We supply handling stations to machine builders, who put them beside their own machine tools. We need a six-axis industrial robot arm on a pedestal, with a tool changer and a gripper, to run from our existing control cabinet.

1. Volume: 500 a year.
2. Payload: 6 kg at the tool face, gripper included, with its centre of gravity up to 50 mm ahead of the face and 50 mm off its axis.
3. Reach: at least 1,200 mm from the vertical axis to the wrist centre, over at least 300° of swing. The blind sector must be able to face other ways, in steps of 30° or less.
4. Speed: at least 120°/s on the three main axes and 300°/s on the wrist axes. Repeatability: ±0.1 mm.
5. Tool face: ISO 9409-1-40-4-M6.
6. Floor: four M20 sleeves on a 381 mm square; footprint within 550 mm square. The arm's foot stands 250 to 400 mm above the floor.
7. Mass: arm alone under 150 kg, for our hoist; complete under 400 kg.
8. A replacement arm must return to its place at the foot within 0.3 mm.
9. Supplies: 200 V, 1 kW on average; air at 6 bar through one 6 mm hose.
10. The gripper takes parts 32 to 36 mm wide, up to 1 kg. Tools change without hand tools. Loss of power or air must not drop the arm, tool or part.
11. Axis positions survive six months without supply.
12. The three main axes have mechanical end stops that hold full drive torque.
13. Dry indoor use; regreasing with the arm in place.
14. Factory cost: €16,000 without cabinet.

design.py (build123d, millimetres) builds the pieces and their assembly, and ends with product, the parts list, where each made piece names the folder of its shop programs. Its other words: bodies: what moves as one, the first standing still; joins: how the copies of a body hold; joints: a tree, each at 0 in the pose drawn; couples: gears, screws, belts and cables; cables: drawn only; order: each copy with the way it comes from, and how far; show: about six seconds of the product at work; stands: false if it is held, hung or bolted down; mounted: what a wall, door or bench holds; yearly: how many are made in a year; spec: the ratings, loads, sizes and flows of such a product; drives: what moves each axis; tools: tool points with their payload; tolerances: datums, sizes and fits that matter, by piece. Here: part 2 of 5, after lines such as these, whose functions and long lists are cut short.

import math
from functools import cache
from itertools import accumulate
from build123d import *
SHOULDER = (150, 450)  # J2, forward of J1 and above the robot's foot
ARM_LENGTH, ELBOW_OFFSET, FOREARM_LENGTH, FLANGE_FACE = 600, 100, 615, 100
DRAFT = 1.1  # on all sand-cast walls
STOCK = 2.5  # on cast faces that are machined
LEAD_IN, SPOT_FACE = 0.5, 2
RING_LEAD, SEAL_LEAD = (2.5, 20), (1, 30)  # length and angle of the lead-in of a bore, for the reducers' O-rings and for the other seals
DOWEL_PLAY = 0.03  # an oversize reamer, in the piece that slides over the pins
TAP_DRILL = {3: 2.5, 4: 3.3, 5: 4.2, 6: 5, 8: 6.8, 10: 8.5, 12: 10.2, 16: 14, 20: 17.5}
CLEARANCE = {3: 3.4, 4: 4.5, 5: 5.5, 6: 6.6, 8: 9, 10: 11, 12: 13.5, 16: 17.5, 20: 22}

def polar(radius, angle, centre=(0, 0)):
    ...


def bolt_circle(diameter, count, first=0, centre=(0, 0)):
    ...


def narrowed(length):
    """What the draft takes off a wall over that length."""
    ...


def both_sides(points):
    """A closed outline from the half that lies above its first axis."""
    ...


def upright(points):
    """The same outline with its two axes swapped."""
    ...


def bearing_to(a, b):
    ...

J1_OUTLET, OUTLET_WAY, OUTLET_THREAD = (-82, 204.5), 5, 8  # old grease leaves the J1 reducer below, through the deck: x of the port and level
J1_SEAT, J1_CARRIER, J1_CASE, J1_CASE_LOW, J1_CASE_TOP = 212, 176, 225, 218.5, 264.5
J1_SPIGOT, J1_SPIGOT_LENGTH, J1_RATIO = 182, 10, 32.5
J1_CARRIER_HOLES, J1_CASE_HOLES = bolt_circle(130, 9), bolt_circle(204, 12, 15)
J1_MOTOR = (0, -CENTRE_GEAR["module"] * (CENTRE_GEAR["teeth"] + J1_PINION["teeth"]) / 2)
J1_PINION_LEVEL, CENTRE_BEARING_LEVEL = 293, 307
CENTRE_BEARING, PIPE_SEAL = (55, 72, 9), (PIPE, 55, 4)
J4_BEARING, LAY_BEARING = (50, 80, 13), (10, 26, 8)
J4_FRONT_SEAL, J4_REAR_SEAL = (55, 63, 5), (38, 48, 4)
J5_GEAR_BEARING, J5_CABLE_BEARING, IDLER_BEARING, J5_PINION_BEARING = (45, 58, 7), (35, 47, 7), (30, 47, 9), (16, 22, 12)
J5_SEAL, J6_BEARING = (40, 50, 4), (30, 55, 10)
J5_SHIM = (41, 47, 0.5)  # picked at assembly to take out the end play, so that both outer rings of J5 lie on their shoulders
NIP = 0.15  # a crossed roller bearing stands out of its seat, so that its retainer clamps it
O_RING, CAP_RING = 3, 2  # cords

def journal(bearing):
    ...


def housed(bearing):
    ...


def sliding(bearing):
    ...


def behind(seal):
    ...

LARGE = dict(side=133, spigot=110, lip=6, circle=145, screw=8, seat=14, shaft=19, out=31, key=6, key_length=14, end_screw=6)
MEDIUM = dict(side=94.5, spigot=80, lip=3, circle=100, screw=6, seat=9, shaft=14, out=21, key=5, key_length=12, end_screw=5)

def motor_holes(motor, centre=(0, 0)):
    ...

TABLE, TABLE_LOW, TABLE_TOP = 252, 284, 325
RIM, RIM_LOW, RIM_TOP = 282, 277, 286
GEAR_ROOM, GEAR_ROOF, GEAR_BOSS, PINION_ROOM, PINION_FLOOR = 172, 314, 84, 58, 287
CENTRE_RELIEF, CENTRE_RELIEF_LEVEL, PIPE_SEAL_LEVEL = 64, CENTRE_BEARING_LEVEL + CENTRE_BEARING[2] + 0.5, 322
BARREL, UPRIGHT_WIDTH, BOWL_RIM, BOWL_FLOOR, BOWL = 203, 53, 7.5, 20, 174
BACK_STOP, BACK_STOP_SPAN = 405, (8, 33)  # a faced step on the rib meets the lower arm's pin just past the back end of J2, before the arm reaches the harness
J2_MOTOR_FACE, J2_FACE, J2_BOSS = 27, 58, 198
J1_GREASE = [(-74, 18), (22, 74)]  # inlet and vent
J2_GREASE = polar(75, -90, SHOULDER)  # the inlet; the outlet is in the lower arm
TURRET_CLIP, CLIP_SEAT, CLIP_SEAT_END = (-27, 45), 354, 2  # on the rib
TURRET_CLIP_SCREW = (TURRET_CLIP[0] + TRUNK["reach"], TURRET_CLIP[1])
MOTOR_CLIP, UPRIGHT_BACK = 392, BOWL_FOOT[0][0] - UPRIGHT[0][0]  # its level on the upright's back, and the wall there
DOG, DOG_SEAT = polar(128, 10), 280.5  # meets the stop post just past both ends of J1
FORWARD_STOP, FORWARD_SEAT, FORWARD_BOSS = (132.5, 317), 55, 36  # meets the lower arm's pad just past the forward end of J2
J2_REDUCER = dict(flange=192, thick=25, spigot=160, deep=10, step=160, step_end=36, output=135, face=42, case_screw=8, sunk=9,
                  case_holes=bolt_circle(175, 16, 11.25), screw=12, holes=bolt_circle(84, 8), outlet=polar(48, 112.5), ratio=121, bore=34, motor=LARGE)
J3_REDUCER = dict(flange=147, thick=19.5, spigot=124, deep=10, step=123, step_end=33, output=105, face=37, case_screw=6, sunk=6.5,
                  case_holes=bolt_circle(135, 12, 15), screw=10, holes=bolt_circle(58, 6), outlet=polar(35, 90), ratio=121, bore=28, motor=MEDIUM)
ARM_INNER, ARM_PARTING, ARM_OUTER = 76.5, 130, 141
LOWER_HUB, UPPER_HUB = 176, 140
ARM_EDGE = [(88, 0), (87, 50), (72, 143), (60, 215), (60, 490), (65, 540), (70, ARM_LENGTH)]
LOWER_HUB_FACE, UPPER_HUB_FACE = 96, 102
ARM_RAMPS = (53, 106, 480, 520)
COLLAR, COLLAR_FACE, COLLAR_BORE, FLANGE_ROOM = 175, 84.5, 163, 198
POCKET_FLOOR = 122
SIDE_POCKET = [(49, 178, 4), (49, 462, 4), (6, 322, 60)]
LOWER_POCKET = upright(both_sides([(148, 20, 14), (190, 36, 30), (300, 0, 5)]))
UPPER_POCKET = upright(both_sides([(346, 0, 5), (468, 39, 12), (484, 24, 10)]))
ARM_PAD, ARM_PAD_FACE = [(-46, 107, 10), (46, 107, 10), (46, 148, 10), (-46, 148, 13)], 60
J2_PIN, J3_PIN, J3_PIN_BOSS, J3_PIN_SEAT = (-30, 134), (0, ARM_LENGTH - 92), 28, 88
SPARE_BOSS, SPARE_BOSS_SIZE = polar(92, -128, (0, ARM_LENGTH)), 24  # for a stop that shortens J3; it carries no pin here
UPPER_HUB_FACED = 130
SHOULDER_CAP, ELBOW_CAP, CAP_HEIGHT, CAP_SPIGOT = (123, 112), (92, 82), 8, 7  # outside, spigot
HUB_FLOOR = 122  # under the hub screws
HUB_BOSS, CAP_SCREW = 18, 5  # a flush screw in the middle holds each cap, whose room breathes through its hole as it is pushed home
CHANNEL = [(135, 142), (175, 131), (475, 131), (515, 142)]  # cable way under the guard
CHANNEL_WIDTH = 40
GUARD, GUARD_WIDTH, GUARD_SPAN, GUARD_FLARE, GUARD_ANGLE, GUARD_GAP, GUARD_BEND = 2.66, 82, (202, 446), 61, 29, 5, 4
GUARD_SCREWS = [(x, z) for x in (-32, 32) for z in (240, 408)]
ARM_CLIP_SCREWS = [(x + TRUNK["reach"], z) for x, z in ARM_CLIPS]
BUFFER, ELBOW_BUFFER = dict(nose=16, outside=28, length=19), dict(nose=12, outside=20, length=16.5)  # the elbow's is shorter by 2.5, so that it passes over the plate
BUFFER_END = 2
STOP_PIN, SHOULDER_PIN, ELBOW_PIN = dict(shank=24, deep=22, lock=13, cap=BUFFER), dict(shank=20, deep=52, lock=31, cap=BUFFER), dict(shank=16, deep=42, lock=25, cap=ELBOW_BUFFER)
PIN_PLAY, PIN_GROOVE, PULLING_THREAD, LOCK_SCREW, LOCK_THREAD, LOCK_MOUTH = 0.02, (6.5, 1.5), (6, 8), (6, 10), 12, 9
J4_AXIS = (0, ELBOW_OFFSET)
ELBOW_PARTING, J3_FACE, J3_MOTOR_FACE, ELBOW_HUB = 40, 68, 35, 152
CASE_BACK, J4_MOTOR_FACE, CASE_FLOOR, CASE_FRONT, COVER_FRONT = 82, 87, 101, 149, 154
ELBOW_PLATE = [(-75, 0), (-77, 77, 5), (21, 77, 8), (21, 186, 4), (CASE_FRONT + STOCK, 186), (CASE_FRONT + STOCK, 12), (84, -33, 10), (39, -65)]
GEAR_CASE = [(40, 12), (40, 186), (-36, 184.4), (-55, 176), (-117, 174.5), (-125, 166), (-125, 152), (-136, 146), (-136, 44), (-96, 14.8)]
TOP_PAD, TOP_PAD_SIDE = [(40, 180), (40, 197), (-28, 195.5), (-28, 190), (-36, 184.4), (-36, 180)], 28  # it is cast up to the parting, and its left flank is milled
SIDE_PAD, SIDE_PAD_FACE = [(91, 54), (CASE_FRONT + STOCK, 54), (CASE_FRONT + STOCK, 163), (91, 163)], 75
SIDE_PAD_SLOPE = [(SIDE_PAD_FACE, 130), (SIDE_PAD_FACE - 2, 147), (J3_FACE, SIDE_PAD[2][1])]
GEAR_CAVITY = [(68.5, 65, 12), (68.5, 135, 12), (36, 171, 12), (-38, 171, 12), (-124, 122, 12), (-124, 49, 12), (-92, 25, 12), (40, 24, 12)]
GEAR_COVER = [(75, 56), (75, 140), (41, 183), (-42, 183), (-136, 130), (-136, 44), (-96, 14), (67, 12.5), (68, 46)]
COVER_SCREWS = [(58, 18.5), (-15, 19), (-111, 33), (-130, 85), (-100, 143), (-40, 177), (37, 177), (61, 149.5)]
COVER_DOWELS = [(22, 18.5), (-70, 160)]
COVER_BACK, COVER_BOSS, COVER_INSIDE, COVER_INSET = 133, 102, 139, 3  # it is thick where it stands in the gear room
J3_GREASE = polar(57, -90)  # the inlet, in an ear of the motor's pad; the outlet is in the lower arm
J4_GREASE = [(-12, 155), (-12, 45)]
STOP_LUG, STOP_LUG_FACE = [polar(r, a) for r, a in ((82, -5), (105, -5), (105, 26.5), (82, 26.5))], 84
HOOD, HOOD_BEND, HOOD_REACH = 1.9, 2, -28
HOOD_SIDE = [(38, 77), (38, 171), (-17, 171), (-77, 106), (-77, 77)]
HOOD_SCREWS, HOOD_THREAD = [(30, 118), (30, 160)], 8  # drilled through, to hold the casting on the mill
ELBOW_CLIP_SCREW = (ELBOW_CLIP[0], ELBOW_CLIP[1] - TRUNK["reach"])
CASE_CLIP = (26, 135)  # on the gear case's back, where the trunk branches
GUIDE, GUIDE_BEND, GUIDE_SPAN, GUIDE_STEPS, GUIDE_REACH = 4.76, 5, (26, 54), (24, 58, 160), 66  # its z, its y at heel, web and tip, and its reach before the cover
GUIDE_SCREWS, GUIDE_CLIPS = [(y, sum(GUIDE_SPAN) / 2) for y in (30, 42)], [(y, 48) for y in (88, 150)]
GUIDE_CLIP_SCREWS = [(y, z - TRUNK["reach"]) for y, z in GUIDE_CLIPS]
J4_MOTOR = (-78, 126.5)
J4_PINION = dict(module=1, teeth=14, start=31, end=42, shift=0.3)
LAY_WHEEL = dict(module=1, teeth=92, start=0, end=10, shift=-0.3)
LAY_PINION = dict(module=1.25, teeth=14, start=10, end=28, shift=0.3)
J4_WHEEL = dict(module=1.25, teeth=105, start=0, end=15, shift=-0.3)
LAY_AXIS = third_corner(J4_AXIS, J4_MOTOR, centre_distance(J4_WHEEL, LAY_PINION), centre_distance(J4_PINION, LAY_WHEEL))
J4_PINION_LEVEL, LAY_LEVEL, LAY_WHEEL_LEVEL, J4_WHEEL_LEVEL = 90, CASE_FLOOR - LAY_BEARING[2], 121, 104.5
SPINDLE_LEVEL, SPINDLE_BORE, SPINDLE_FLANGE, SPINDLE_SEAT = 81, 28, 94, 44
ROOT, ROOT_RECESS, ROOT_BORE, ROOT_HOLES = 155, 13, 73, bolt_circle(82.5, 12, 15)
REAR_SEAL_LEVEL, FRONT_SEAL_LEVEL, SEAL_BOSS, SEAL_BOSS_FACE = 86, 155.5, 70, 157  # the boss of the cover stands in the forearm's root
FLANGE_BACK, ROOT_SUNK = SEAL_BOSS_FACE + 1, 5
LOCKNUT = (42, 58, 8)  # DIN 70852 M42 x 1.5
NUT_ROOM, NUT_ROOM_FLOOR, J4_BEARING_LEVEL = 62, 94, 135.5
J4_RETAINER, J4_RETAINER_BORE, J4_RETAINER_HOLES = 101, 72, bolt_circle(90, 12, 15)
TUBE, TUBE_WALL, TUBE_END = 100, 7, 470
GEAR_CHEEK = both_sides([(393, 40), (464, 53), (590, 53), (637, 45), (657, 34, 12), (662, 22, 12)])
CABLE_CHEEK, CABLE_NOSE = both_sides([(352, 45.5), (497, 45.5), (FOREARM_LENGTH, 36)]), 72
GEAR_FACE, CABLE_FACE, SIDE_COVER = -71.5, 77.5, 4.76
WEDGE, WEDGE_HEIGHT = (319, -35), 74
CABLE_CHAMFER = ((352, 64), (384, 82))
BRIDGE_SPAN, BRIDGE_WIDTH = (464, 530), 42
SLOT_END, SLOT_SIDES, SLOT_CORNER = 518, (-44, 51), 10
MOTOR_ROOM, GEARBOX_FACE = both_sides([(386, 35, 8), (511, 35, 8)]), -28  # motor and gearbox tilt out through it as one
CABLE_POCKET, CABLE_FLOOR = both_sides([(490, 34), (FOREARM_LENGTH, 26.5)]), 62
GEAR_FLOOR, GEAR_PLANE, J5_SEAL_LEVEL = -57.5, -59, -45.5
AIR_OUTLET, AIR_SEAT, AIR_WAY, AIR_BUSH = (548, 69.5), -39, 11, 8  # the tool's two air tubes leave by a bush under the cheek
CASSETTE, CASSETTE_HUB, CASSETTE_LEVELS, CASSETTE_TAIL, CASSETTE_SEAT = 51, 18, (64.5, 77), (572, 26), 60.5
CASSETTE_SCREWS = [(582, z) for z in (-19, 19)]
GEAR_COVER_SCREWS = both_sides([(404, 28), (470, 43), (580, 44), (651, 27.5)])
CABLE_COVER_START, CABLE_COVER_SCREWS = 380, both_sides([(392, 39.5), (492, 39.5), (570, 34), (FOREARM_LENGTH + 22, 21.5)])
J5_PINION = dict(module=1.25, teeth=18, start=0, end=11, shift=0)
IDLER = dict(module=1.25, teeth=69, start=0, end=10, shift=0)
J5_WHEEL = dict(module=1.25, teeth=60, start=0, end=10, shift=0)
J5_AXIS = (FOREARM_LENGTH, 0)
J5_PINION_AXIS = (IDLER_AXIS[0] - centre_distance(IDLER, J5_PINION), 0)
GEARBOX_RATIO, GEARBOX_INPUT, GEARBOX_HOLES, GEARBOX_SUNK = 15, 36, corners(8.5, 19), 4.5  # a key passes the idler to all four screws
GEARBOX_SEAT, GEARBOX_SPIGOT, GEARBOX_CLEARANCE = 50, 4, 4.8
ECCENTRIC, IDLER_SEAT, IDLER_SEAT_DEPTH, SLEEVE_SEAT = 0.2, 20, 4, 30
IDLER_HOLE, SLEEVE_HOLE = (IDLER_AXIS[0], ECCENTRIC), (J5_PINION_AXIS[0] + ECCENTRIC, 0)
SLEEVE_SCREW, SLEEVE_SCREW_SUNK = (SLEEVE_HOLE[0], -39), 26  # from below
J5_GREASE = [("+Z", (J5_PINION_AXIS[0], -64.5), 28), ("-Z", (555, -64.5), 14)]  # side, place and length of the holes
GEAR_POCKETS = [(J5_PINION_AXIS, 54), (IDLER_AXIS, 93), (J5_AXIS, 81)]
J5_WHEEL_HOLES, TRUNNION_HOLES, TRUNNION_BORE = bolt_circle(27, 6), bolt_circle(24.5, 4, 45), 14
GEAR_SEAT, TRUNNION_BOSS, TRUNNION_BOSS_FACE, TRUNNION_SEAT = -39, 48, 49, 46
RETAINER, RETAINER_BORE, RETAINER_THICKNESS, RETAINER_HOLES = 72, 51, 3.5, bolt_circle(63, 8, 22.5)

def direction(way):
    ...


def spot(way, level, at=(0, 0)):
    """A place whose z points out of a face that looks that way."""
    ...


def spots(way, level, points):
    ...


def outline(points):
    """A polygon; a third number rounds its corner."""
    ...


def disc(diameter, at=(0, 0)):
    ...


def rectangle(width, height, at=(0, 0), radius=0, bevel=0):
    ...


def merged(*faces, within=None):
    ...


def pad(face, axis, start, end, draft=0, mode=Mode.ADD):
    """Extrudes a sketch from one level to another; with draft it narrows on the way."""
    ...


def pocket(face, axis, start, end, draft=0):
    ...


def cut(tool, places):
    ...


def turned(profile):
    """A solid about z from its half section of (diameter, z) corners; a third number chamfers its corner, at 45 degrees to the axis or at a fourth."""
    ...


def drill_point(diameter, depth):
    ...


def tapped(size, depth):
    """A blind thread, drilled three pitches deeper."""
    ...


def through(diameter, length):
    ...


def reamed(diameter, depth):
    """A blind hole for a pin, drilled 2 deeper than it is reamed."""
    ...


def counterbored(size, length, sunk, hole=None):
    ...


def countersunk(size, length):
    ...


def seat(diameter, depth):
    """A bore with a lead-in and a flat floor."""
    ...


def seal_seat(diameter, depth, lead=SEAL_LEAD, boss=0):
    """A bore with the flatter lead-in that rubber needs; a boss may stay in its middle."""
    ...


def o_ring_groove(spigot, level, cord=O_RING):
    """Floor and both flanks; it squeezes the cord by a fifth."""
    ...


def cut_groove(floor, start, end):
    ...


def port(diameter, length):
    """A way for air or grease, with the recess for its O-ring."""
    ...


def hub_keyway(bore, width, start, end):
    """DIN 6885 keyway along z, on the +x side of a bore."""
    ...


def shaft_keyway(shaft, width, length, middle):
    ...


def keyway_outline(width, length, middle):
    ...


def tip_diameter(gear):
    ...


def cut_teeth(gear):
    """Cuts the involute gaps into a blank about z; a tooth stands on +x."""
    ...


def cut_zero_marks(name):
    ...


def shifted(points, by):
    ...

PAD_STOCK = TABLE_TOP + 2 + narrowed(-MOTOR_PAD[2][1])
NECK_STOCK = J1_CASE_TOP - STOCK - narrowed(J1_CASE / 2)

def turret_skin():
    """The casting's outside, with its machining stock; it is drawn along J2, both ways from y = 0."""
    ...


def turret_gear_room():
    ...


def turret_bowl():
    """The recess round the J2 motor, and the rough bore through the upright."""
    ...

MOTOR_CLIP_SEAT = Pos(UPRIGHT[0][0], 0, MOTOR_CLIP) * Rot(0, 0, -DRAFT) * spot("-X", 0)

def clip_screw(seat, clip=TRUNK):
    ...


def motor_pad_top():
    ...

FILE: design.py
def make_turret():
    with BuildPart() as turret:
        add(turret_skin())
        add([turret_gear_room(), turret_bowl()], mode=Mode.SUBTRACT)
        # From below: the seat of the J1 reducer, the centre gear's bearing and the pipe's seal
        pocket(disc(RIM), "Z", J1_CASE_TOP, NECK_STOCK)
        cut(seal_seat(J1_SPIGOT, J1_SPIGOT_LENGTH + 1, RING_LEAD), [spot("-Z", J1_CASE_TOP)])
        pocket(disc(GEAR_BOSS + 6), "Z", CENTRE_BEARING_LEVEL, CENTRE_BEARING_LEVEL - STOCK)
        cut(seat(sliding(CENTRE_BEARING), CENTRE_BEARING[2]), [spot("-Z", CENTRE_BEARING_LEVEL)])
        pocket(disc(CENTRE_RELIEF), "Z", CENTRE_BEARING_LEVEL, CENTRE_RELIEF_LEVEL)
        cut(seal_seat(PIPE_SEAL[1], PIPE_SEAL_LEVEL - CENTRE_RELIEF_LEVEL), [spot("-Z", CENTRE_RELIEF_LEVEL)])
        pocket(disc(behind(PIPE_SEAL)), "Z", CENTRE_BEARING_LEVEL, PAD_STOCK)
        cut(tapped(8, 15), spots("-Z", J1_CASE_TOP, J1_CASE_HOLES))
        pocket(disc(BUFFER["outside"] + 2, DOG), "Z", DOG_SEAT, NECK_STOCK)
        # From above: the J1 motor's seat
        pocket(motor_pad_top(), "Z", TABLE_TOP, PAD_STOCK)
        cut(seat(LARGE["spigot"], LARGE["lip"] + 1), [spot("+Z", TABLE_TOP, J1_MOTOR)])
        cut(tapped(8, 16), spots("+Z", TABLE_TOP, motor_holes(LARGE, J1_MOTOR)))
        cut(through(6, TABLE_TOP - GEAR_ROOF), spots("+Z", TABLE_TOP, J1_GREASE))
        pocket(rectangle(100, 40, (CLIP_SEAT_END - 50, TURRET_CLIP[1])), "Z", CLIP_SEAT, CLIP_SEAT + 5)
        pocket(rectangle(100, 40, (BACK_STOP_SPAN[1] - 50, TURRET_CLIP[1])), "Z", BACK_STOP, BACK_STOP + STOCK)
        cut(tapped(5, 10), [spot("+Z", CLIP_SEAT, TURRET_CLIP_SCREW)])
        cut(through(5, UPRIGHT_BACK + 1), [clip_screw(MOTOR_CLIP_SEAT)])
        # From the left: the J2 reducer's seat, in line with the motor's
        pocket(disc(BARREL, SHOULDER), "Y", J2_FACE, J2_FACE + STOCK)
        cut(seal_seat(J2_REDUCER["spigot"], J2_REDUCER["deep"] + 1, RING_LEAD), [spot("+Y", J2_FACE, SHOULDER)])
        pocket(disc(LARGE["spigot"], SHOULDER), "Y", BOWL_FLOOR, J2_FACE)
        cut(tapped(8, 16), spots("+Y", J2_FACE, shifted(J2_REDUCER["case_holes"], SHOULDER)))
        pocket(disc(FORWARD_BOSS + 2, FORWARD_STOP), "Y", FORWARD_SEAT, FORWARD_SEAT + STOCK)
        # From the right: the J2 motor's seat
        pocket(disc(BOWL, SHOULDER), "Y", J2_MOTOR_FACE, BOWL_FLOOR - 1)
        cut(tapped(8, 13), spots("-Y", J2_MOTOR_FACE, motor_holes(LARGE, SHOULDER)))
        cut(through(6, J2_FACE - J2_MOTOR_FACE), [spot("-Y", J2_MOTOR_FACE, J2_GREASE)])
        cut_stop_seats(TURRET_STOPS)
        cut_zero_marks("Turret")
    return turret.part


# Pin, place, the angle of its set screw about it, and how far the casting's side is that way
TURRET_STOPS = [(STOP_PIN, spot("-Z", DOG_SEAT, DOG), -90, 31), (STOP_PIN, spot("+Y", FORWARD_SEAT, FORWARD_STOP), 30, 49.5)]
ARM_STOPS = [(SHOULDER_PIN, spot("-Y", ARM_PAD_FACE, J2_PIN), 180, 43), (ELBOW_PIN, spot("-Y", J3_PIN_SEAT, J3_PIN), 180, 61.5)]


def lock_place(pin, place, angle, out):
    """On the set screw's axis, that far out from the pin's."""
    return place * Pos(0, 0, -pin["lock"]) * Rot(0, 0, angle) * spot("+X", out)


def cut_stop_seats(stops):
    size = LOCK_SCREW[0]
    for pin, place, angle, side in stops:
        cut(seat(pin["shank"], pin["deep"] + 0.5), [place])
        cut(through(size, side), [lock_place(pin, place, angle, side)])
        cut(turned([(0, 2), (CLEARANCE[size], 2), *drill_point(CLEARANCE[size], side - pin["shank"] / 2 - LOCK_THREAD)]), [lock_place(pin, place, angle, side)])
        cut(turned([(0, 2), (LOCK_MOUTH + 4, 2), (0, -LOCK_MOUTH / 2)]), [lock_place(pin, place, angle, side)])


def stop_pin_profile(pin):
    """z = 0 on the face that it stands in."""
    shank, nose, end = pin["shank"] - PIN_PLAY, pin["cap"]["nose"], pin["cap"]["length"] - BUFFER_END
    return [(0, -pin["deep"]), (shank, -pin["deep"], LEAD_IN), (shank, 0), (nose + 2, 0), (nose, 1), (nose, end, LEAD_IN), (0, end)]


def pin_groove(pin):
    width, depth = PIN_GROOVE
    return pin["shank"] - 2 * depth, -pin["lock"] - width / 2, -pin["lock"] + width / 2


def stop_pin(size):
    with BuildPart() as pin:
        add(turned(stop_pin_profile(size)))
        cut_groove(*pin_groove(size))
        cut(tapped(*PULLING_THREAD), [spot("+Z", size["cap"]["length"] - BUFFER_END)])
    return pin.part


def make_stop_pin():
    return stop_pin(STOP_PIN)


def make_shoulder_stop_pin():
    return stop_pin(SHOULDER_PIN)


def make_elbow_stop_pin():
    return stop_pin(ELBOW_PIN)


# ======== Lower arm
ARM_HUBS = [((0, 0), J2_REDUCER, J2_FACE, SHOULDER_CAP), ((0, ARM_LENGTH), J3_REDUCER, J3_FACE, ELBOW_CAP)]
HUB_OUTLETS = [(shifted([reducer["outlet"]], at)[0], face + reducer["face"]) for at, reducer, face, _ in ARM_HUBS]  # place, and level of the joint with the reducer


def arm_outline(inset=0):
    edge = [(x - inset, z) for x, z in ARM_EDGE]
    with BuildSketch() as sketch:
        with BuildLine():
            for side in (1, -1):
                Polyline(*((side * x, z) for x, z in edge))
            ThreePointArc(edge[0], (0, -edge[0][0]), (-edge[0][0], 0))
            ThreePointArc(edge[-1], (0, ARM_LENGTH + edge[-1][0]), (-edge[-1][0], ARM_LENGTH))
        make_face()
    return sketch.face()


@cache
def arm_skin():
    """The casting with its machining stock; it is drawn along J2, both ways from the edge of the chamfer."""
    low, high = -LOWER_HUB, ARM_LENGTH + UPPER_HUB
    with BuildPart() as skin:
        pad(arm_outline(), "Y", ARM_PARTING, ARM_INNER, DRAFT)
        loft([arm_outline().moved(spot("-Y", ARM_PARTING)), arm_outline(ARM_OUTER - ARM_PARTING).moved(spot("-Y", ARM_OUTER))], ruled=True)
        # The inner face falls back to both hubs
        pocket(outline([(ARM_INNER, ARM_RAMPS[1]), (LOWER_HUB_FACE, ARM_RAMPS[0]), (LOWER_HUB_FACE, low), (ARM_INNER, low)]), "X", -LOWER_HUB, LOWER_HUB)
        pocket(outline([(ARM_INNER, ARM_RAMPS[2]), (UPPER_HUB_FACE, ARM_RAMPS[3]), (UPPER_HUB_FACE, high), (ARM_INNER, high)]), "X", -LOWER_HUB, LOWER_HUB)
        pocket(disc(FLANGE_ROOM + 1), "Y", ARM_INNER, COLLAR_FACE + 1, 3)
        pad(disc(COLLAR - 1), "Y", LOWER_HUB_FACE, COLLAR_FACE - STOCK, DRAFT)
        pocket(disc(COLLAR_BORE - 3), "Y", COLLAR_FACE - STOCK, LOWER_HUB_FACE - 2, 2)
        pad(disc(UPPER_HUB_FACED - 2, (0, ARM_LENGTH)), "Y", UPPER_HUB_FACE, UPPER_HUB_FACE - STOCK, 3)
        pad(outline(ARM_PAD), "Y", ARM_INNER, ARM_PAD_FACE, DRAFT)
        pad(disc(J3_PIN_BOSS + 1, J3_PIN), "Y", UPPER_HUB_FACE, J3_PIN_SEAT - 2, 2)
        pad(disc(SPARE_BOSS_SIZE, SPARE_BOSS), "Y", ARM_PARTING, J3_PIN_SEAT - 1, DRAFT)
        for points in (SIDE_POCKET, [(-x, z, r) for x, z, r in SIDE_POCKET], LOWER_POCKET, UPPER_POCKET):
            with BuildPart(mode=Mode.SUBTRACT) as recess:
                pad(outline(points), "Y", ARM_INNER, POCKET_FLOOR, 1.5)
                fillet(recess.edges().group_by(Axis.Y)[-1], 2.5)
        for at, _, _, cap in ARM_HUBS:
            pad(disc(cap[0], at), "Y", ARM_OUTER, ARM_OUTER + STOCK, 3)
            pocket(disc(cap[1] - 2 * STOCK, at), "Y", ARM_OUTER + STOCK, ARM_PARTING, 2)
            pad(disc(HUB_BOSS + 2 * STOCK, at), "Y", ARM_PARTING, ARM_OUTER + STOCK, 2)
        with BuildPart(mode=Mode.SUBTRACT):
            pad(outline(upright(CHANNEL)), "X", -CHANNEL_WIDTH, CHANNEL_WIDTH)
            pad(rectangle(CHANNEL_WIDTH, 2 * high), "Y", ARM_OUTER + 1, POCKET_FLOOR, 10, Mode.INTERSECT)
    return skin.part


def make_lower_arm():
    with BuildPart() as arm:
        add(arm_skin())
        pocket(disc(COLLAR_BORE), "Y", LOWER_HUB_FACE, COLLAR_FACE)
        pocket(disc(COLLAR + 2), "Y", COLLAR_FACE, COLLAR_FACE - STOCK)
        pocket(disc(UPPER_HUB_FACED, (0, ARM_LENGTH)), "Y", UPPER_HUB_FACE, UPPER_HUB_FACE - STOCK)
        pocket(disc(J3_PIN_BOSS + 4, J3_PIN), "Y", J3_PIN_SEAT, ARM_INNER)
        for (at, reducer, face, cap), mouth in zip(ARM_HUBS, (LOWER_HUB_FACE, UPPER_HUB_FACE)):
            cut(seat(reducer["output"], face + reducer["face"] - mouth), [spot("-Y", mouth, at)])
            pocket(disc(cap[0] + 2, at), "Y", ARM_OUTER, ARM_OUTER + STOCK)
            cut(seal_seat(cap[1], ARM_OUTER - HUB_FLOOR, boss=HUB_BOSS), [spot("+Y", ARM_OUTER, at)])
            cut(tapped(CAP_SCREW, 11), [spot("+Y", ARM_OUTER, at)])
            cut(through(CLEARANCE[reducer["screw"]], HUB_FLOOR - LOWER_HUB_FACE), spots("+Y", HUB_FLOOR, shifted(reducer["holes"], at)))
        for at, joint in HUB_OUTLETS:
            cut(port(OUTLET_WAY, HUB_FLOOR - joint), [spot("-Y", joint, at)])
            cut(through(6, OUTLET_THREAD), [spot("+Y", HUB_FLOOR, at)])
        cut_stop_seats(ARM_STOPS)
        cut(tapped(5, 11), spots("+Y", ARM_OUTER, GUARD_SCREWS + ARM_CLIP_SCREWS))
        cut_zero_marks("Lower arm")
    return arm.part


def cap_profile(cap):
    """A blade gets under the rim's chamfer."""
    rim, spigot = cap[0], cap[1] - 0.1
    return [(0, 0), (spigot - 8, 0), (spigot - 8, -CAP_SPIGOT), (spigot, -CAP_SPIGOT, 1), (spigot, 0), (rim, 0, 1), (rim, CAP_HEIGHT, LEAD_IN), (0, CAP_HEIGHT)]


def cap_groove(cap):
    return o_ring_groove(cap[1], -CAP_SPIGOT / 2, CAP_RING)


def hub_cap(size):
    """It lies on the hub's rim and on the boss in the middle."""
    with BuildPart() as cap:
        add(turned(cap_profile(size)))
        cut_groove(*cap_groove(size))
        cut(countersunk(CAP_SCREW, CAP_HEIGHT), [spot("+Z", CAP_HEIGHT)])
    return cap.part


def make_shoulder_cap():
    return hub_cap(SHOULDER_CAP)


def make_elbow_cap():
    return hub_cap(ELBOW_CAP)


def bent_strip(path, thickness, radius):
    """The section of a bent sheet whose inside face follows the path, which turns left at each corner."""
    with BuildLine() as inside:
        FilletPolyline(*path, radius=radius)
    headings = [bearing_to(a, b) for a, b in zip(path, path[1:])]
    normals = zip(headings[:1] + headings, headings + headings[-1:])
    outside = [polar(thickness / math.cos(math.radians((b - a) / 2)), (a + b) / 2 - 90, p) for p, (a, b) in zip(path, normals)]
    with BuildSketch() as sketch:
        with BuildLine():
            add(inside.line)
            FilletPolyline(*outside, radius=radius + thickness)
            Line(path[0], outside[0])
            Line(path[-1], outside[-1])
        make_face()
    return sketch.face()


GUARD_CORNER = 8


def make_cable_guard():
    """x runs along the arm, z away from it."""
    ends = [(level, GUARD) for level in GUARD_SPAN]
    tips = [polar(GUARD_FLARE, 180 - GUARD_ANGLE, ends[0]), polar(GUARD_FLARE, GUARD_ANGLE, ends[1])]
    with BuildPart() as guard:
        pad(bent_strip([tips[0], *ends, tips[1]], GUARD, GUARD_BEND), "Y", -GUARD_WIDTH / 2, GUARD_WIDTH / 2)
        fillet([e for e in guard.edges() if abs(e.length - GUARD) < 0.01 and e.center().Z > 10], GUARD_CORNER)
        cut(through(CLEARANCE[5], GUARD), spots("+Z", GUARD, upright(GUARD_SCREWS)))
    return guard.part


# ======== Elbow housing
CASE_STOCK = CASE_FRONT + STOCK + narrowed(180)
J3_FACED = [(-90, -90), (72, -90), (72, 200), (-90, 200)]
J3_MOTOR_PAD = 100


@cache
def elbow_skin():
    """The casting's outside, with its machining stock; it is drawn along J3, both ways from the plate's inner face."""
    far = min(y for y, _ in GEAR_CASE)
    plate = merged(disc(ELBOW_HUB), outline(ELBOW_PLATE))
    with BuildPart() as skin:
        for section, back in ((GEAR_CASE, CASE_BACK), (TOP_PAD, J4_MOTOR_FACE)):
            with BuildPart():
                pad(outline(section), "X", back, CASE_STOCK)
                pad(outline([(back, ELBOW_PARTING), (CASE_STOCK, ELBOW_PARTING), (CASE_FRONT + STOCK, far - 1), (back + narrowed(ELBOW_PARTING - far), far - 1)]), "Z", 0, 200, mode=Mode.INTERSECT)
        pad(plate, "Y", ELBOW_PARTING, J3_FACE, DRAFT)
        with BuildPart():
            pad(plate, "Y", ELBOW_PARTING, J3_FACE + STOCK, DRAFT)
            pad(outline(J3_FACED), "Y", ELBOW_PARTING, J3_FACE + STOCK + 1, DRAFT, Mode.INTERSECT)
        pad(outline([(x - (x > CASE_FRONT), z) for x, z in SIDE_PAD]), "Y", J3_FACE, SIDE_PAD_FACE, DRAFT)
        pocket(outline([*SIDE_PAD_SLOPE, (SIDE_PAD_FACE, SIDE_PAD[2][1])]), "X", SIDE_PAD[0][0], CASE_STOCK)
        pad(outline(STOP_LUG), "Y", J3_FACE, STOP_LUG_FACE, DRAFT)
        for face in (rectangle(J3_MOTOR_PAD, J3_MOTOR_PAD, radius=10), disc(20, J3_GREASE)):
            pad(face, "Y", ELBOW_PARTING, J3_MOTOR_FACE - STOCK, DRAFT)
    return skin.part


@cache
def elbow_gear_room():
    with BuildPart() as room:
        pad(outline(GEAR_CAVITY), "X", CASE_FLOOR + 1, CASE_STOCK)
        fillet(room.edges().group_by(Axis.X)[0], 3)
        pad(disc(behind(J4_REAR_SEAL) - 2 * STOCK, J4_AXIS), "X", CASE_BACK, CASE_FLOOR + 1)
    return room.part


@cache
def elbow_bore_room():
    with BuildPart() as room:
        pad(disc(MEDIUM["spigot"] - 2 * STOCK), "Y", J3_MOTOR_FACE - STOCK, J3_FACE + STOCK)
    return room.part


J4_MOTOR_FACED = [(-150, 0), (-29, 0), (-29, 200), (-150, 200)]
PINION_HOLE, LAY_RELIEF = 32, 20
CASE_CLIP_SEAT = Pos(CASE_BACK + narrowed(ELBOW_PARTING - CASE_CLIP[0]), *CASE_CLIP) * Rot(0, 0, DRAFT) * spot("-X", 0) * Rot(0, 0, 180)

def make_elbow_housing():
    with BuildPart() as housing:
        add(elbow_skin())
        add([elbow_gear_room(), elbow_bore_room()], mode=Mode.SUBTRACT)
        # From the left: the J3 reducer's seat, in line with the motor's
        pocket(outline([(x + 2, z) for x, z in J3_FACED]), "Y", J3_FACE, J3_FACE + STOCK + 1)
        cut(seal_seat(J3_REDUCER["spigot"], J3_REDUCER["deep"] + 1, RING_LEAD), [spot("+Y", J3_FACE)])
        pocket(disc(MEDIUM["spigot"]), "Y", J3_MOTOR_FACE - STOCK, J3_FACE)
        cut(tapped(6, 14), spots("+Y", J3_FACE, J3_REDUCER["case_holes"]))
        cut([through(4, HOOD_THREAD), through(TAP_DRILL[4], J3_FACE - ELBOW_PARTING)], spots("+Y", J3_FACE, HOOD_SCREWS))
        pocket(rectangle(400, 40, (0, GEAR_CASE[1][1] + 20)), "Y", TOP_PAD_SIDE, J3_FACE)
        # From the right: the J3 motor's seat
        pocket(disc(J3_MOTOR_PAD + 36), "Y", J3_MOTOR_FACE, J3_MOTOR_FACE - STOCK)
        cut(tapped(6, 13), spots("-Y", J3_MOTOR_FACE, motor_holes(MEDIUM)))
        cut(through(6, J3_FACE - J3_MOTOR_FACE), [spot("-Y", J3_MOTOR_FACE, J3_GREASE)])
        cut(tapped(5, 11), [spot("-Y", ELBOW_PARTING, ELBOW_CLIP_SCREW)])
        # From the front: the cover's face and the seats of seal and layshaft
        pocket(rectangle(400, 400, J4_AXIS), "X", CASE_FRONT, CASE_STOCK)
        pocket(disc(NUT_ROOM, J4_AXIS), "X", NUT_ROOM_FLOOR, CASE_FLOOR + 1)
        cut(seal_seat(J4_REAR_SEAL[1], NUT_ROOM_FLOOR - REAR_SEAL_LEVEL), [spot("+X", NUT_ROOM_FLOOR, J4_AXIS)])
        pocket(disc(behind(J4_REAR_SEAL), J4_AXIS), "X", NUT_ROOM_FLOOR, CASE_BACK)
        cut(seat(sliding(LAY_BEARING), LAY_BEARING[2] + 1), [spot("+X", CASE_FLOOR + 1, LAY_AXIS)])
        pocket(disc(LAY_RELIEF, LAY_AXIS), "X", LAY_LEVEL - 1, CASE_FLOOR)
        cut(tapped(5, 13), spots("+X", CASE_FRONT, COVER_SCREWS))
        cut(reamed(5, 8), spots("+X", CASE_FRONT, COVER_DOWELS))
        # From behind: the J4 motor's seat
        pocket(outline(J4_MOTOR_FACED), "X", J4_MOTOR_FACE, CASE_BACK - 1)
        cut(seat(MEDIUM["spigot"], MEDIUM["lip"] + 0.5), [spot("-X", J4_MOTOR_FACE, J4_MOTOR)])
        pocket(disc(PINION_HOLE, J4_MOTOR), "X", J4_MOTOR_FACE, CASE_FLOOR + 2)
        cut(through(6, CASE_FLOOR + 1 - CASE_BACK), spots("-X", CASE_BACK, J4_GREASE))
        cut(tapped(5, 11), [clip_screw(CASE_CLIP_SEAT) * Pos(0, 0, 1)])
        for at in motor_holes(MEDIUM, J4_MOTOR):
            cut(through(6, CASE_FLOOR + 1 - J4_MOTOR_FACE) if at[1] < J4_MOTOR[1] or at[0] > J4_MOTOR[0] else tapped(6, 13), [spot("-X", J4_MOTOR_FACE, at)])
        cut_zero_marks("Elbow housing")
    return housing.part


COVER_BOSS_FACE, BEARING_FRONT, LAY_FRONT_LEVEL = J4_BEARING_LEVEL + NIP, J4_BEARING_LEVEL + J4_BEARING[2], COVER_INSIDE + 1
J4_RETAINER_PROFILE = [(J4_RETAINER_BORE, 0), (J4_RETAINER, 0), (J4_RETAINER, RETAINER_THICKNESS, LEAD_IN), (J4_RETAINER_BORE, RETAINER_THICKNESS)]


@cache
def gear_cover_skin():
    """The casting with its machining stock; it is drawn along J4, backward from its outer face."""
    with BuildPart() as skin:
        pad(outline(GEAR_COVER), "X", COVER_FRONT + STOCK, CASE_FRONT - STOCK, DRAFT)
        pad(cover_pad(), "X", CASE_FRONT - STOCK, COVER_INSIDE, 2)
        pad(disc(COVER_BOSS, J4_AXIS), "X", COVER_INSIDE, COVER_BACK, 2)
        pad(disc(SEAL_BOSS + 2 * STOCK, J4_AXIS), "X", COVER_FRONT + STOCK, SEAL_BOSS_FACE + STOCK, 3)
        pocket(disc(behind(J4_FRONT_SEAL) - 2 * STOCK, J4_AXIS), "X", COVER_BACK, COVER_FRONT + STOCK, 2)
    return skin.part


def cover_pad(wider=0):
    with BuildSketch() as sketch:
        add(outline(GEAR_CAVITY))
        offset(amount=wider - COVER_INSET)
    return sketch.face()


def make_gear_cover():
    with BuildPart() as cover:
        add(gear_cover_skin())
        with BuildPart(mode=Mode.SUBTRACT):
            pad(rectangle(400, 400, J4_AXIS), "X", COVER_FRONT, SEAL_BOSS_FACE + STOCK)
            pocket(disc(SEAL_BOSS, J4_AXIS), "X", COVER_FRONT, SEAL_BOSS_FACE)
        with BuildPart(mode=Mode.SUBTRACT):
            pad(rectangle(400, 400, J4_AXIS), "X", CASE_FRONT, CASE_FRONT - STOCK - 1)
            pocket(cover_pad(1), "X", CASE_FRONT, CASE_FRONT - STOCK - 1)
        pocket(disc(COVER_BOSS + 2, J4_AXIS), "X", COVER_BOSS_FACE, COVER_BACK)
        cut(seat(J4_BEARING[1], BEARING_FRONT - COVER_BOSS_FACE), [spot("-X", COVER_BOSS_FACE, J4_AXIS)])
        pocket(disc(J4_RETAINER_BORE, J4_AXIS), "X", BEARING_FRONT, CASE_FRONT)
        cut(seal_seat(J4_FRONT_SEAL[1], FRONT_SEAL_LEVEL - CASE_FRONT), [spot("-X", CASE_FRONT, J4_AXIS)])
        pocket(disc(behind(J4_FRONT_SEAL), J4_AXIS), "X", COVER_BACK, SEAL_BOSS_FACE)
        cut(tapped(4, 10), spots("-X", COVER_BOSS_FACE, shifted(J4_RETAINER_HOLES, J4_AXIS)))
        cut(seat(sliding(LAY_BEARING), LAY_BEARING[2] + 1.2), [spot("-X", COVER_INSIDE, LAY_AXIS)])
        pocket(disc(LAY_RELIEF, LAY_AXIS), "X", COVER_INSIDE, LAY_FRONT_LEVEL + LAY_BEARING[2] + 1)
        for diameter, points in ((CLEARANCE[5], COVER_SCREWS), (5 + DOWEL_PLAY, COVER_DOWELS)):
            cut(through(diameter, COVER_FRONT - CASE_FRONT), spots("+X", COVER_FRONT, points))
        cut(tapped(5, 9), spots("+X", COVER_FRONT, GUIDE_SCREWS))
        cut_zero_marks("Gear cover")
    return cover.part


def make_j4_retainer():
    with BuildPart() as retainer:
        add(turned(J4_RETAINER_PROFILE))
        cut(countersunk(4, RETAINER_THICKNESS), spots("+Z", RETAINER_THICKNESS, J4_RETAINER_HOLES))
    return retainer.part


def make_loop_guide():
    """Its foot lies on z = 0, with the elbow's y and z."""
    (heel, web, tip), inner, outer = GUIDE_STEPS, GUIDE_BEND, GUIDE_BEND + GUIDE
    section = [(heel, 0), (web + GUIDE, 0, outer), (web + GUIDE, GUIDE_REACH, inner), (tip, GUIDE_REACH), (tip, GUIDE_REACH + GUIDE), (web, GUIDE_REACH + GUIDE, outer), (web, GUIDE, inner), (heel, GUIDE)]
    with BuildPart() as guide:
        pad(outline(section), "Y", *GUIDE_SPAN)
        cut(through(CLEARANCE[5], GUIDE), spots("+Z", GUIDE, GUIDE_SCREWS))
        cut(through(5, GUIDE), spots("+Z", GUIDE_REACH + GUIDE, GUIDE_CLIP_SCREWS))
    return guide.part


HOOD_FOLD, HOOD_INSET = (HOOD_SIDE[2], HOOD_SIDE[3]), 4


def make_cable_hood():
    """The side lies on z = 0 with the elbow's x and z; the roof folds up from its slanted edge."""
    fold = Plane((*HOOD_FOLD[1], 0), x_dir=(*polar(1, bearing_to(*HOOD_FOLD) - 90), 0), z_dir=(*polar(1, bearing_to(*HOOD_FOLD) + 180), 0))
    with BuildPart() as hood:
        pad(outline(HOOD_SIDE), "Z", 0, HOOD)
        section = bent_strip([(-10, HOOD), (HOOD_BEND, HOOD), (HOOD_BEND, J3_FACE + HOOD - HOOD_REACH)], HOOD, HOOD_BEND)
        extrude(section.moved(Location(fold) * Pos(0, 0, HOOD_INSET)), amount=math.dist(*HOOD_FOLD) - 2 * HOOD_INSET, dir=fold.z_dir)
        cut(through(CLEARANCE[4], HOOD), spots("+Z", HOOD, HOOD_SCREWS))
    return hood.part


# ---- J4 gears and spindle
PINION_HUB, PINION_SOCKET, PINION_NECK = 25, 18.5, (11.5, 21)  # the neck lets the hob run out
PINION_SLOT = (MEDIUM["key"], 21, 5)  # open, for the motor's key: width, length, middle
J4_PINION_PROFILE = [(0, PINION_SOCKET), (MEDIUM["shaft"], PINION_SOCKET), (MEDIUM["shaft"], 0, LEAD_IN), (PINION_HUB, 0, LEAD_IN), (PINION_HUB, 15), (17, PINION_NECK[1]), PINION_NECK, (PINION_NECK[0], J4_PINION["start"]),
                     (tip_diameter(J4_PINION), J4_PINION["start"]), (tip_diameter(J4_PINION), J4_PINION["end"]), (0, J4_PINION["end"])]
LAY_SEAT, LAY_KEY = 13, (5, 14)
LAY_SHAFT, SPINDLE_SHAFT = LAY_SEAT + 0.02, SPINDLE_SEAT + 0.03  # both wheels are pressed on, so that their keys bring no play
LAY_HUB, LAY_SHOULDER = 16, LAY_FRONT_LEVEL - LAY_LEVEL
LAYSHAFT_PROFILE = [(0, 0), (journal(LAY_BEARING), 0, LEAD_IN), (journal(LAY_BEARING), LAY_BEARING[2]), (13, LAY_BEARING[2]), (13, LAY_PINION["start"]), (tip_diameter(LAY_PINION), LAY_PINION["start"]),
                    (tip_diameter(LAY_PINION), LAY_PINION["end"]), (LAY_SHAFT, LAY_PINION["end"]), (LAY_SHAFT, LAY_SHOULDER, LEAD_IN), (journal(LAY_BEARING), LAY_SHOULDER),
                    (journal(LAY_BEARING), LAY_SHOULDER + LAY_BEARING[2], LEAD_IN), (0, LAY_SHOULDER + LAY_BEARING[2])]
LAY_KEY_LEVEL = LAY_PINION["end"] + LAY_HUB / 2 + 1
LAY_WHEEL_PROFILE = [(LAY_SEAT, 0, LEAD_IN), (tip_diameter(LAY_WHEEL), 0), (tip_diameter(LAY_WHEEL), LAY_WHEEL["end"]), (26, LAY_WHEEL["end"]), (26, LAY_HUB, LEAD_IN), (LAY_SEAT, LAY_HUB, LEAD_IN)]
J4_WHEEL_HUB = J4_BEARING_LEVEL - J4_WHEEL_LEVEL
J4_WHEEL_PROFILE = [(SPINDLE_SEAT, 0, LEAD_IN), (tip_diameter(J4_WHEEL), 0), (tip_diameter(J4_WHEEL), J4_WHEEL["end"]), (54, J4_WHEEL["end"]), (54, J4_WHEEL_HUB, LEAD_IN), (SPINDLE_SEAT, J4_WHEEL_HUB, LEAD_IN)]
SPINDLE_KEY, SPINDLE_KEY_LEVEL = (12, 24), 117
SPINDLE_KEYWAY = (SPINDLE_KEY[0], sum(SPINDLE_KEY), SPINDLE_KEY_LEVEL)  # the key's ends are square
NUT_FACE, THREAD_START, SPINDLE_JOURNAL = J4_WHEEL_LEVEL, NUT_ROOM_FLOOR + 1, J4_BEARING[0] - 0.01  # h5
# The spindle's z is the elbow's x
SPINDLE_PROFILE = [(SPINDLE_BORE, SPINDLE_LEVEL, 1), (J4_REAR_SEAL[0], SPINDLE_LEVEL, 1, 20), (J4_REAR_SEAL[0], THREAD_START), (LOCKNUT[0], THREAD_START, 1), (LOCKNUT[0], NUT_FACE + 3),
                   (SPINDLE_SHAFT, NUT_FACE + 3, LEAD_IN), (SPINDLE_SHAFT, J4_BEARING_LEVEL + 0.5), (SPINDLE_JOURNAL, J4_BEARING_LEVEL + 0.5, LEAD_IN), (SPINDLE_JOURNAL, BEARING_FRONT),
                   (J4_FRONT_SEAL[0], BEARING_FRONT, 0.7, 20), (J4_FRONT_SEAL[0], FLANGE_BACK), (SPINDLE_FLANGE - 0.03, FLANGE_BACK), (SPINDLE_FLANGE - 0.03, ROOT + ROOT_RECESS, LEAD_IN), (SPINDLE_BORE, ROOT + ROOT_RECESS, 2)]


def make_j4_pinion():
    with BuildPart() as pinion:
        add(turned(J4_PINION_PROFILE))
        pocket(keyway_outline(*PINION_SLOT), "X", 0, PINION_HUB)
        cut(through(CLEARANCE[5], J4_PINION["end"]), [spot("+Z", J4_PINION["end"])])
        cut_teeth(J4_PINION)
    return pinion.part


def make_layshaft():
    with BuildPart() as shaft:
        add(turned(LAYSHAFT_PROFILE))
        shaft_keyway(LAY_SEAT, *LAY_KEY, LAY_KEY_LEVEL)
        cut_teeth(LAY_PINION)
    return shaft.part


def make_lay_wheel():
    with BuildPart() as wheel:
        add(turned(LAY_WHEEL_PROFILE))
        hub_keyway(LAY_SEAT, LAY_KEY[0], 0, LAY_HUB)
        cut_teeth(LAY_WHEEL)
    return wheel.part


def make_j4_wheel():
    with BuildPart() as wheel:
        add(turned(J4_WHEEL_PROFILE))
        hub_keyway(SPINDLE_SEAT, SPINDLE_KEY[0], 0, J4_WHEEL_HUB)
        cut_teeth(J4_WHEEL)
    return wheel.part


def make_j4_spindle():
    with BuildPart() as spindle:
        add(turned(SPINDLE_PROFILE))
        shaft_keyway(SPINDLE_SEAT, *SPINDLE_KEYWAY)
        cut(counterbored(5, ROOT_RECESS, ROOT_SUNK), spots("-Z", FLANGE_BACK, ROOT_HOLES))
    return spindle.part


# ======== Forearm
def cable_cheek():
    return merged(outline(CABLE_CHEEK), disc(CABLE_NOSE, J5_AXIS))


def gear_pocket():
    return merged(*(disc(diameter, at) for at, diameter in GEAR_POCKETS))


def cable_pocket():
    return merged(outline(CABLE_POCKET), disc(2 * CABLE_POCKET[1][1], J5_AXIS))


ROOT_STOCK = ROOT - STOCK - narrowed(TUBE / 2)
J5_SHIM_LEVEL, J5_SEAL_MOUTH = CABLE_FLOOR - J5_CABLE_BEARING[2] - J5_SHIM[2], GEAR_FLOOR + J5_GEAR_BEARING[2]


@cache
def forearm_skin():
    """The casting's outside, with its machining stock; it is drawn along J5, both ways from y = 0."""
    start, (chamfer_low, chamfer_high) = GEAR_CHEEK[0][0], CABLE_CHAMFER
    with BuildPart() as skin:
        pad(cable_cheek(), "Y", 0, CABLE_FACE + STOCK, DRAFT)
        pocket(outline([(chamfer_low[0] - 8, chamfer_low[1] - 4.5), chamfer_high, (chamfer_low[0] - 8, chamfer_high[1])]), "Z", -TUBE, TUBE)
        pad(outline(GEAR_CHEEK), "Y", 0, GEAR_FACE - STOCK, DRAFT)
        pad(merged(outline(GEAR_CHEEK), within=rectangle(BRIDGE_SPAN[1] - BRIDGE_SPAN[0], 200, (sum(BRIDGE_SPAN) / 2, 0))), "Y", 0, BRIDGE_WIDTH, DRAFT)
        with BuildPart():
            pad(outline([(WEDGE[0], 0), WEDGE, (start, GEAR_FACE - STOCK), (start + 5, GEAR_FACE - STOCK), (start + 5, 0)]), "Z", -TUBE, TUBE)
            pad(rectangle(1000, WEDGE_HEIGHT), "Y", 0, GEAR_FACE - STOCK, DRAFT, Mode.INTERSECT)
        with BuildPart():
            pad(disc(TUBE), "X", ROOT_STOCK, TUBE_END)
            pad(outline([(ROOT_STOCK, 0), (ROOT - STOCK + narrowed(2), TUBE / 2 + 2), (TUBE_END, TUBE), (TUBE_END, -TUBE), (ROOT - STOCK + narrowed(2), -TUBE / 2 - 2)]), "Z", -TUBE, TUBE, mode=Mode.INTERSECT)
        for at, diameter in GEAR_POCKETS[1:]:
            pocket(disc(diameter - 12, at), "Y", GEAR_FACE - STOCK, GEAR_FLOOR - STOCK, 2)
    return skin.part


@cache
def fork_slot():
    right, left = SLOT_SIDES
    with BuildPart() as gap:
        pad(outline([(SLOT_END, right, SLOT_CORNER), (700, right), (700, left), (SLOT_END, left, SLOT_CORNER)]), "Z", -70, 70)
        # The slot's end falls back above and below, where the flange swings
        for side in (1, -1):
            pad(outline([(SLOT_END + 1, 36 * side), (SLOT_END - 21, 58 * side), (SLOT_END + 1, 58 * side)]), "Y", right + SLOT_CORNER, BRIDGE_WIDTH - 8)
    return gap.part


@cache
def forearm_room():
    inside, rough = TUBE - 2 * TUBE_WALL, ROOT_BORE - 2 * STOCK
    with BuildPart() as room:
        with Locations(spot("+X", 0)):
            add(turned([(0, ROOT_STOCK), (rough, ROOT_STOCK), (rough, ROOT + 30), (inside, ROOT + 50), (inside, 385), (ROOT_BORE + 2, 400), (ROOT_BORE + 2, 444), (0, 444)]))
        with BuildPart() as bay:
            pad(outline(MOTOR_ROOM), "Y", GEARBOX_FACE - 2, CABLE_FACE + STOCK)
            fillet(bay.edges().group_by(Axis.Y)[0], 3)
        pocket(disc(GEARBOX_SEAT - 2, J5_PINION_AXIS), "Y", GEARBOX_FACE - 3, GEARBOX_FACE + STOCK)
        pad(outline(both_sides([(400, 28, 8), (442, 34, 8)])), "Y", GEAR_FACE + 12, 0)
        pad(cable_pocket(), "Y", CABLE_FLOOR, CABLE_FACE + STOCK)
        pad(outline(both_sides([(360, 30, 6), (410, 30)])), "Y", 0, 56)
    return room.part


def cheek_spot(way, at):
    """A place on the drafted top or underside of the gear cheek."""
    return spot(way, direction(way).Z * (GEAR_CHEEK[1][1] - narrowed(-at[1])), at)


def make_forearm():
    with BuildPart() as forearm:
        add(forearm_skin())
        add([forearm_room(), fork_slot()], mode=Mode.SUBTRACT)
        all_over = rectangle(400, 200, (500, 0))
        # The root, which takes the spindle's flange
        pocket(disc(2 * TUBE), "X", ROOT, ROOT_STOCK)
        cut(seat(SPINDLE_FLANGE, ROOT_RECESS), [spot("-X", ROOT)])
        pocket(disc(ROOT_BORE), "X", ROOT, ROOT + 40)
        cut(tapped(5, 13), spots("-X", ROOT + ROOT_RECESS, ROOT_HOLES))
        # The gear side
        pocket(all_over, "Y", GEAR_FACE, GEAR_FACE - STOCK)
        pocket(gear_pocket(), "Y", GEAR_FLOOR, GEAR_FACE)
        cut(seat(sliding(J5_GEAR_BEARING), J5_GEAR_BEARING[2]), [spot("-Y", GEAR_FLOOR, J5_AXIS)])
        cut(seal_seat(J5_SEAL[1], J5_SEAL_LEVEL - J5_SEAL_MOUTH), [spot("-Y", J5_SEAL_MOUTH, J5_AXIS)])
        pocket(disc(behind(J5_SEAL), J5_AXIS), "Y", GEAR_FLOOR, 0)
        cut(seat(IDLER_SEAT, IDLER_SEAT_DEPTH), [spot("-Y", GEAR_FLOOR, IDLER_HOLE)])
        cut(through(6, 20), [spot("-Y", GEAR_FLOOR, IDLER_HOLE)])
        cut(seat(SLEEVE_SEAT, 40), [spot("-Y", GEAR_FLOOR, SLEEVE_HOLE)])
        cut(turned([(0, 1), (CLEARANCE[6], 1), *drill_point(CLEARANCE[6], SLEEVE_SCREW_SUNK)]), [cheek_spot("-Z", SLEEVE_SCREW)])
        cut(through(6, GEAR_CHEEK[1][1] - SLEEVE_SEAT / 2 + 1), [cheek_spot("-Z", SLEEVE_SCREW)])
        for way, at, length in J5_GREASE:
            cut(Pos(0, 0, 1) * through(6, length + 1), [cheek_spot(way, at)])
        cut(counterbored(4, 40, GEARBOX_SUNK, GEARBOX_CLEARANCE), spots("-Y", GEAR_FLOOR, shifted(GEARBOX_HOLES, SLEEVE_HOLE)))
        cut(tapped(3, 7), spots("-Y", GEAR_FACE, GEAR_COVER_SCREWS))
        # The cable side
        pocket(all_over, "Y", CABLE_FACE, CABLE_FACE + STOCK)
        pocket(disc(GEARBOX_SEAT, J5_PINION_AXIS), "Y", GEARBOX_FACE, 0)
        cut(seat(sliding(J5_CABLE_BEARING), CABLE_FLOOR - J5_SHIM_LEVEL), [spot("+Y", CABLE_FLOOR, J5_AXIS)])
        pocket(disc(J5_CABLE_BEARING[1] - 4, J5_AXIS), "Y", CABLE_FLOOR, 0)
        cut(tapped(3, 7), spots("+Y", CABLE_FACE, CABLE_COVER_SCREWS))
        for at in CASSETTE_SCREWS:
            pocket(disc(12, at), "Y", CASSETTE_SEAT, CABLE_FLOOR)
        cut(tapped(3, 6), spots("+Y", CASSETTE_SEAT, CASSETTE_SCREWS))
        pocket(disc(AIR_WAY + 2, AIR_OUTLET), "Z", AIR_SEAT, -TUBE / 2)
        cut(through(AIR_WAY, 12), [spot("-Z", AIR_SEAT, AIR_OUTLET)])
        cut_zero_marks("Forearm")
    return forearm.part


def make_gear_side_cover():
    with BuildPart() as cover:
        with BuildSketch():
            add(outline(GEAR_CHEEK))
            offset(amount=-1, kind=Kind.INTERSECTION)
        extrude(amount=SIDE_COVER)
        cut(countersunk(3, SIDE_COVER), spots("+Z", SIDE_COVER, GEAR_COVER_SCREWS))
    return cover.part


def make_cable_side_cover():
    with BuildPart() as cover:
        with BuildSketch():
            add(merged(cable_cheek(), within=rectangle(400, 200, (CABLE_COVER_START + 200, 0))))
            offset(amount=-1, kind=Kind.INTERSECTION)
        extrude(amount=SIDE_COVER)
        cut(countersunk(3, SIDE_COVER), spots("+Z", SIDE_COVER, CABLE_COVER_SCREWS))
    return cover.part


# ---- J5 gears: z points to the right, out of the gear pocket, from the gears' inner face
def inward(y):
    return GEAR_PLANE - y


PINION_TAIL, PINION_SHOULDER, PINION_END, PINION_KEY, PINION_KEY_LEVEL = 14, -24, 23, (5, 32), inward(-2)
TAIL_SHAFT, PINION_RACE, PINION_END_THREAD = PINION_TAIL - 0.01, J5_PINION_BEARING[0] - 0.005, (5, 14)  # h5: the needles run on the shaft
J5_PINION_PROFILE = [(0, inward(PINION_END)), (TAIL_SHAFT, inward(PINION_END), LEAD_IN), (TAIL_SHAFT, inward(PINION_SHOULDER)), (PINION_RACE, inward(PINION_SHOULDER), 0.3),
                     (PINION_RACE, 0), (tip_diameter(J5_PINION), 0), (tip_diameter(J5_PINION), J5_PINION["end"]), (0, J5_PINION["end"])]
IDLER_PROFILE = [(IDLER_BEARING[1] - 4, 0), (tip_diameter(IDLER), 0), (tip_diameter(IDLER), IDLER["end"]), (housed(IDLER_BEARING), IDLER["end"], LEAD_IN), (housed(IDLER_BEARING), 1), (IDLER_BEARING[1] - 4, 1)]
# Both eccentric seats are turned larger by that much, and ground off centre
OFF_CENTRE_STOCK = 2 * ECCENTRIC + 0.1
IDLER_SPIGOT = (IDLER_SEAT - 0.01, inward(GEAR_FLOOR) - IDLER_SEAT_DEPTH + 0.5, inward(GEAR_FLOOR) + 0.5)  # diameter and both ends
IDLER_HEAD, IDLER_TOP, IDLER_SUNK, IDLER_PEGS = 35, 12.2, 6.5, bolt_circle(22, 2)
IDLER_SPACER = (IDLER_BEARING[0], IDLER_HEAD, 1 - inward(GEAR_FLOOR))
IDLER_PIN_PROFILE = [(0, IDLER_SPIGOT[1]), (IDLER_SPIGOT[0] + OFF_CENTRE_STOCK, IDLER_SPIGOT[1], 0.8), (IDLER_SPIGOT[0] + OFF_CENTRE_STOCK, IDLER_SPIGOT[2]), (journal(IDLER_BEARING), IDLER_SPIGOT[2], LEAD_IN),
                     (journal(IDLER_BEARING), IDLER["end"]), (IDLER_HEAD, IDLER["end"]), (IDLER_HEAD, IDLER_TOP, 0.3), (0, IDLER_TOP)]
SLEEVE_OUTSIDE, SLEEVE_SLOT = (SLEEVE_SEAT - 0.01, inward(GEARBOX_FACE), inward(GEAR_FLOOR)), (4, 2)
SLEEVE_SLOTS = (0, 60, 120)  # a fork turns it by them, round the pinion; the idler never covers all three
CUP_SEAT = J5_PINION_BEARING[1] - 0.025  # N6: the drawn cup takes its shape from the bore
PINION_SLEEVE_PROFILE = [(CUP_SEAT, SLEEVE_OUTSIDE[1], LEAD_IN), (SLEEVE_OUTSIDE[0] + OFF_CENTRE_STOCK, SLEEVE_OUTSIDE[1], 1),
                         (SLEEVE_OUTSIDE[0] + OFF_CENTRE_STOCK, SLEEVE_OUTSIDE[2]), (CUP_SEAT, SLEEVE_OUTSIDE[2], LEAD_IN)]
J5_WHEEL_PROFILE = [(0, inward(GEAR_SEAT)), (J5_SEAL[0], inward(GEAR_SEAT), 0.7, 30), (J5_SEAL[0], inward(GEAR_FLOOR) - J5_GEAR_BEARING[2]), (journal(J5_GEAR_BEARING), inward(GEAR_FLOOR) - J5_GEAR_BEARING[2], LEAD_IN),
                    (journal(J5_GEAR_BEARING), inward(GEAR_FLOOR)), (49, inward(GEAR_FLOOR)), (49, 0), (tip_diameter(J5_WHEEL), 0), (tip_diameter(J5_WHEEL), J5_WHEEL["end"]), (0, J5_WHEEL["end"])]
J5_WHEEL_SUNK, TRUNNION_SUNK = 8, 6
TRUNNION_LENGTH = CABLE_FLOOR + 2 - TRUNNION_SEAT
TRUNNION_PROFILE = [(TRUNNION_BORE, 0, 1), (journal(J5_CABLE_BEARING), 0, LEAD_IN), (journal(J5_CABLE_BEARING), TRUNNION_LENGTH - 2), (39, TRUNNION_LENGTH - 2), (39, TRUNNION_LENGTH, LEAD_IN), (TRUNNION_BORE, TRUNNION_LENGTH, LEAD_IN)]


def make_j5_pinion():
    with BuildPart() as pinion:
        add(turned(J5_PINION_PROFILE))
        shaft_keyway(PINION_TAIL, *PINION_KEY, PINION_KEY_LEVEL)
        cut(tapped(*PINION_END_THREAD), [spot("-Z", inward(PINION_END))])
        cut_teeth(J5_PINION)
    return pinion.part


def make_j5_idler():
    with BuildPart() as idler:
        add(turned(IDLER_PROFILE))
        cut_teeth(IDLER)
    return idler.part


def cut_off_centre(diameter, start, end):
    cut(ring(diameter, diameter + 2, start, end), [Pos(0, ECCENTRIC)])


def make_idler_pin():
    with BuildPart() as pin:
        add(turned(IDLER_PIN_PROFILE))
        cut_off_centre(*IDLER_SPIGOT)
        cut(counterbored(6, 20, IDLER_SUNK), [spot("+Z", IDLER_TOP)])
        cut(turned([(0, 0), (3, 0), *drill_point(3, 4)]), spots("+Z", IDLER_TOP, IDLER_PEGS))
    return pin.part


def make_pinion_sleeve():
    with BuildPart() as sleeve:
        add(turned(PINION_SLEEVE_PROFILE))
        cut_off_centre(*SLEEVE_OUTSIDE)
        for angle in SLEEVE_SLOTS:
            pocket(rectangle(SLEEVE_SLOT[0], 2 * SLEEVE_SEAT).rotate(Axis.Z, angle), "Z", SLEEVE_OUTSIDE[2], SLEEVE_OUTSIDE[2] - SLEEVE_SLOT[1])
    return sleeve.part


def make_j5_wheel():
    with BuildPart() as wheel:
        add(turned(J5_WHEEL_PROFILE))
        cut(counterbored(5, 40, J5_WHEEL_SUNK), spots("+Z", J5_WHEEL["end"], J5_WHEEL_HOLES))
        cut_teeth(J5_WHEEL)
    return wheel.part


def make_trunnion():
    with BuildPart() as trunnion:
        add(turned(TRUNNION_PROFILE))
        cut(counterbored(4, TRUNNION_LENGTH, TRUNNION_SUNK), spots("+Z", TRUNNION_LENGTH, TRUNNION_HOLES))
    return trunnion.part
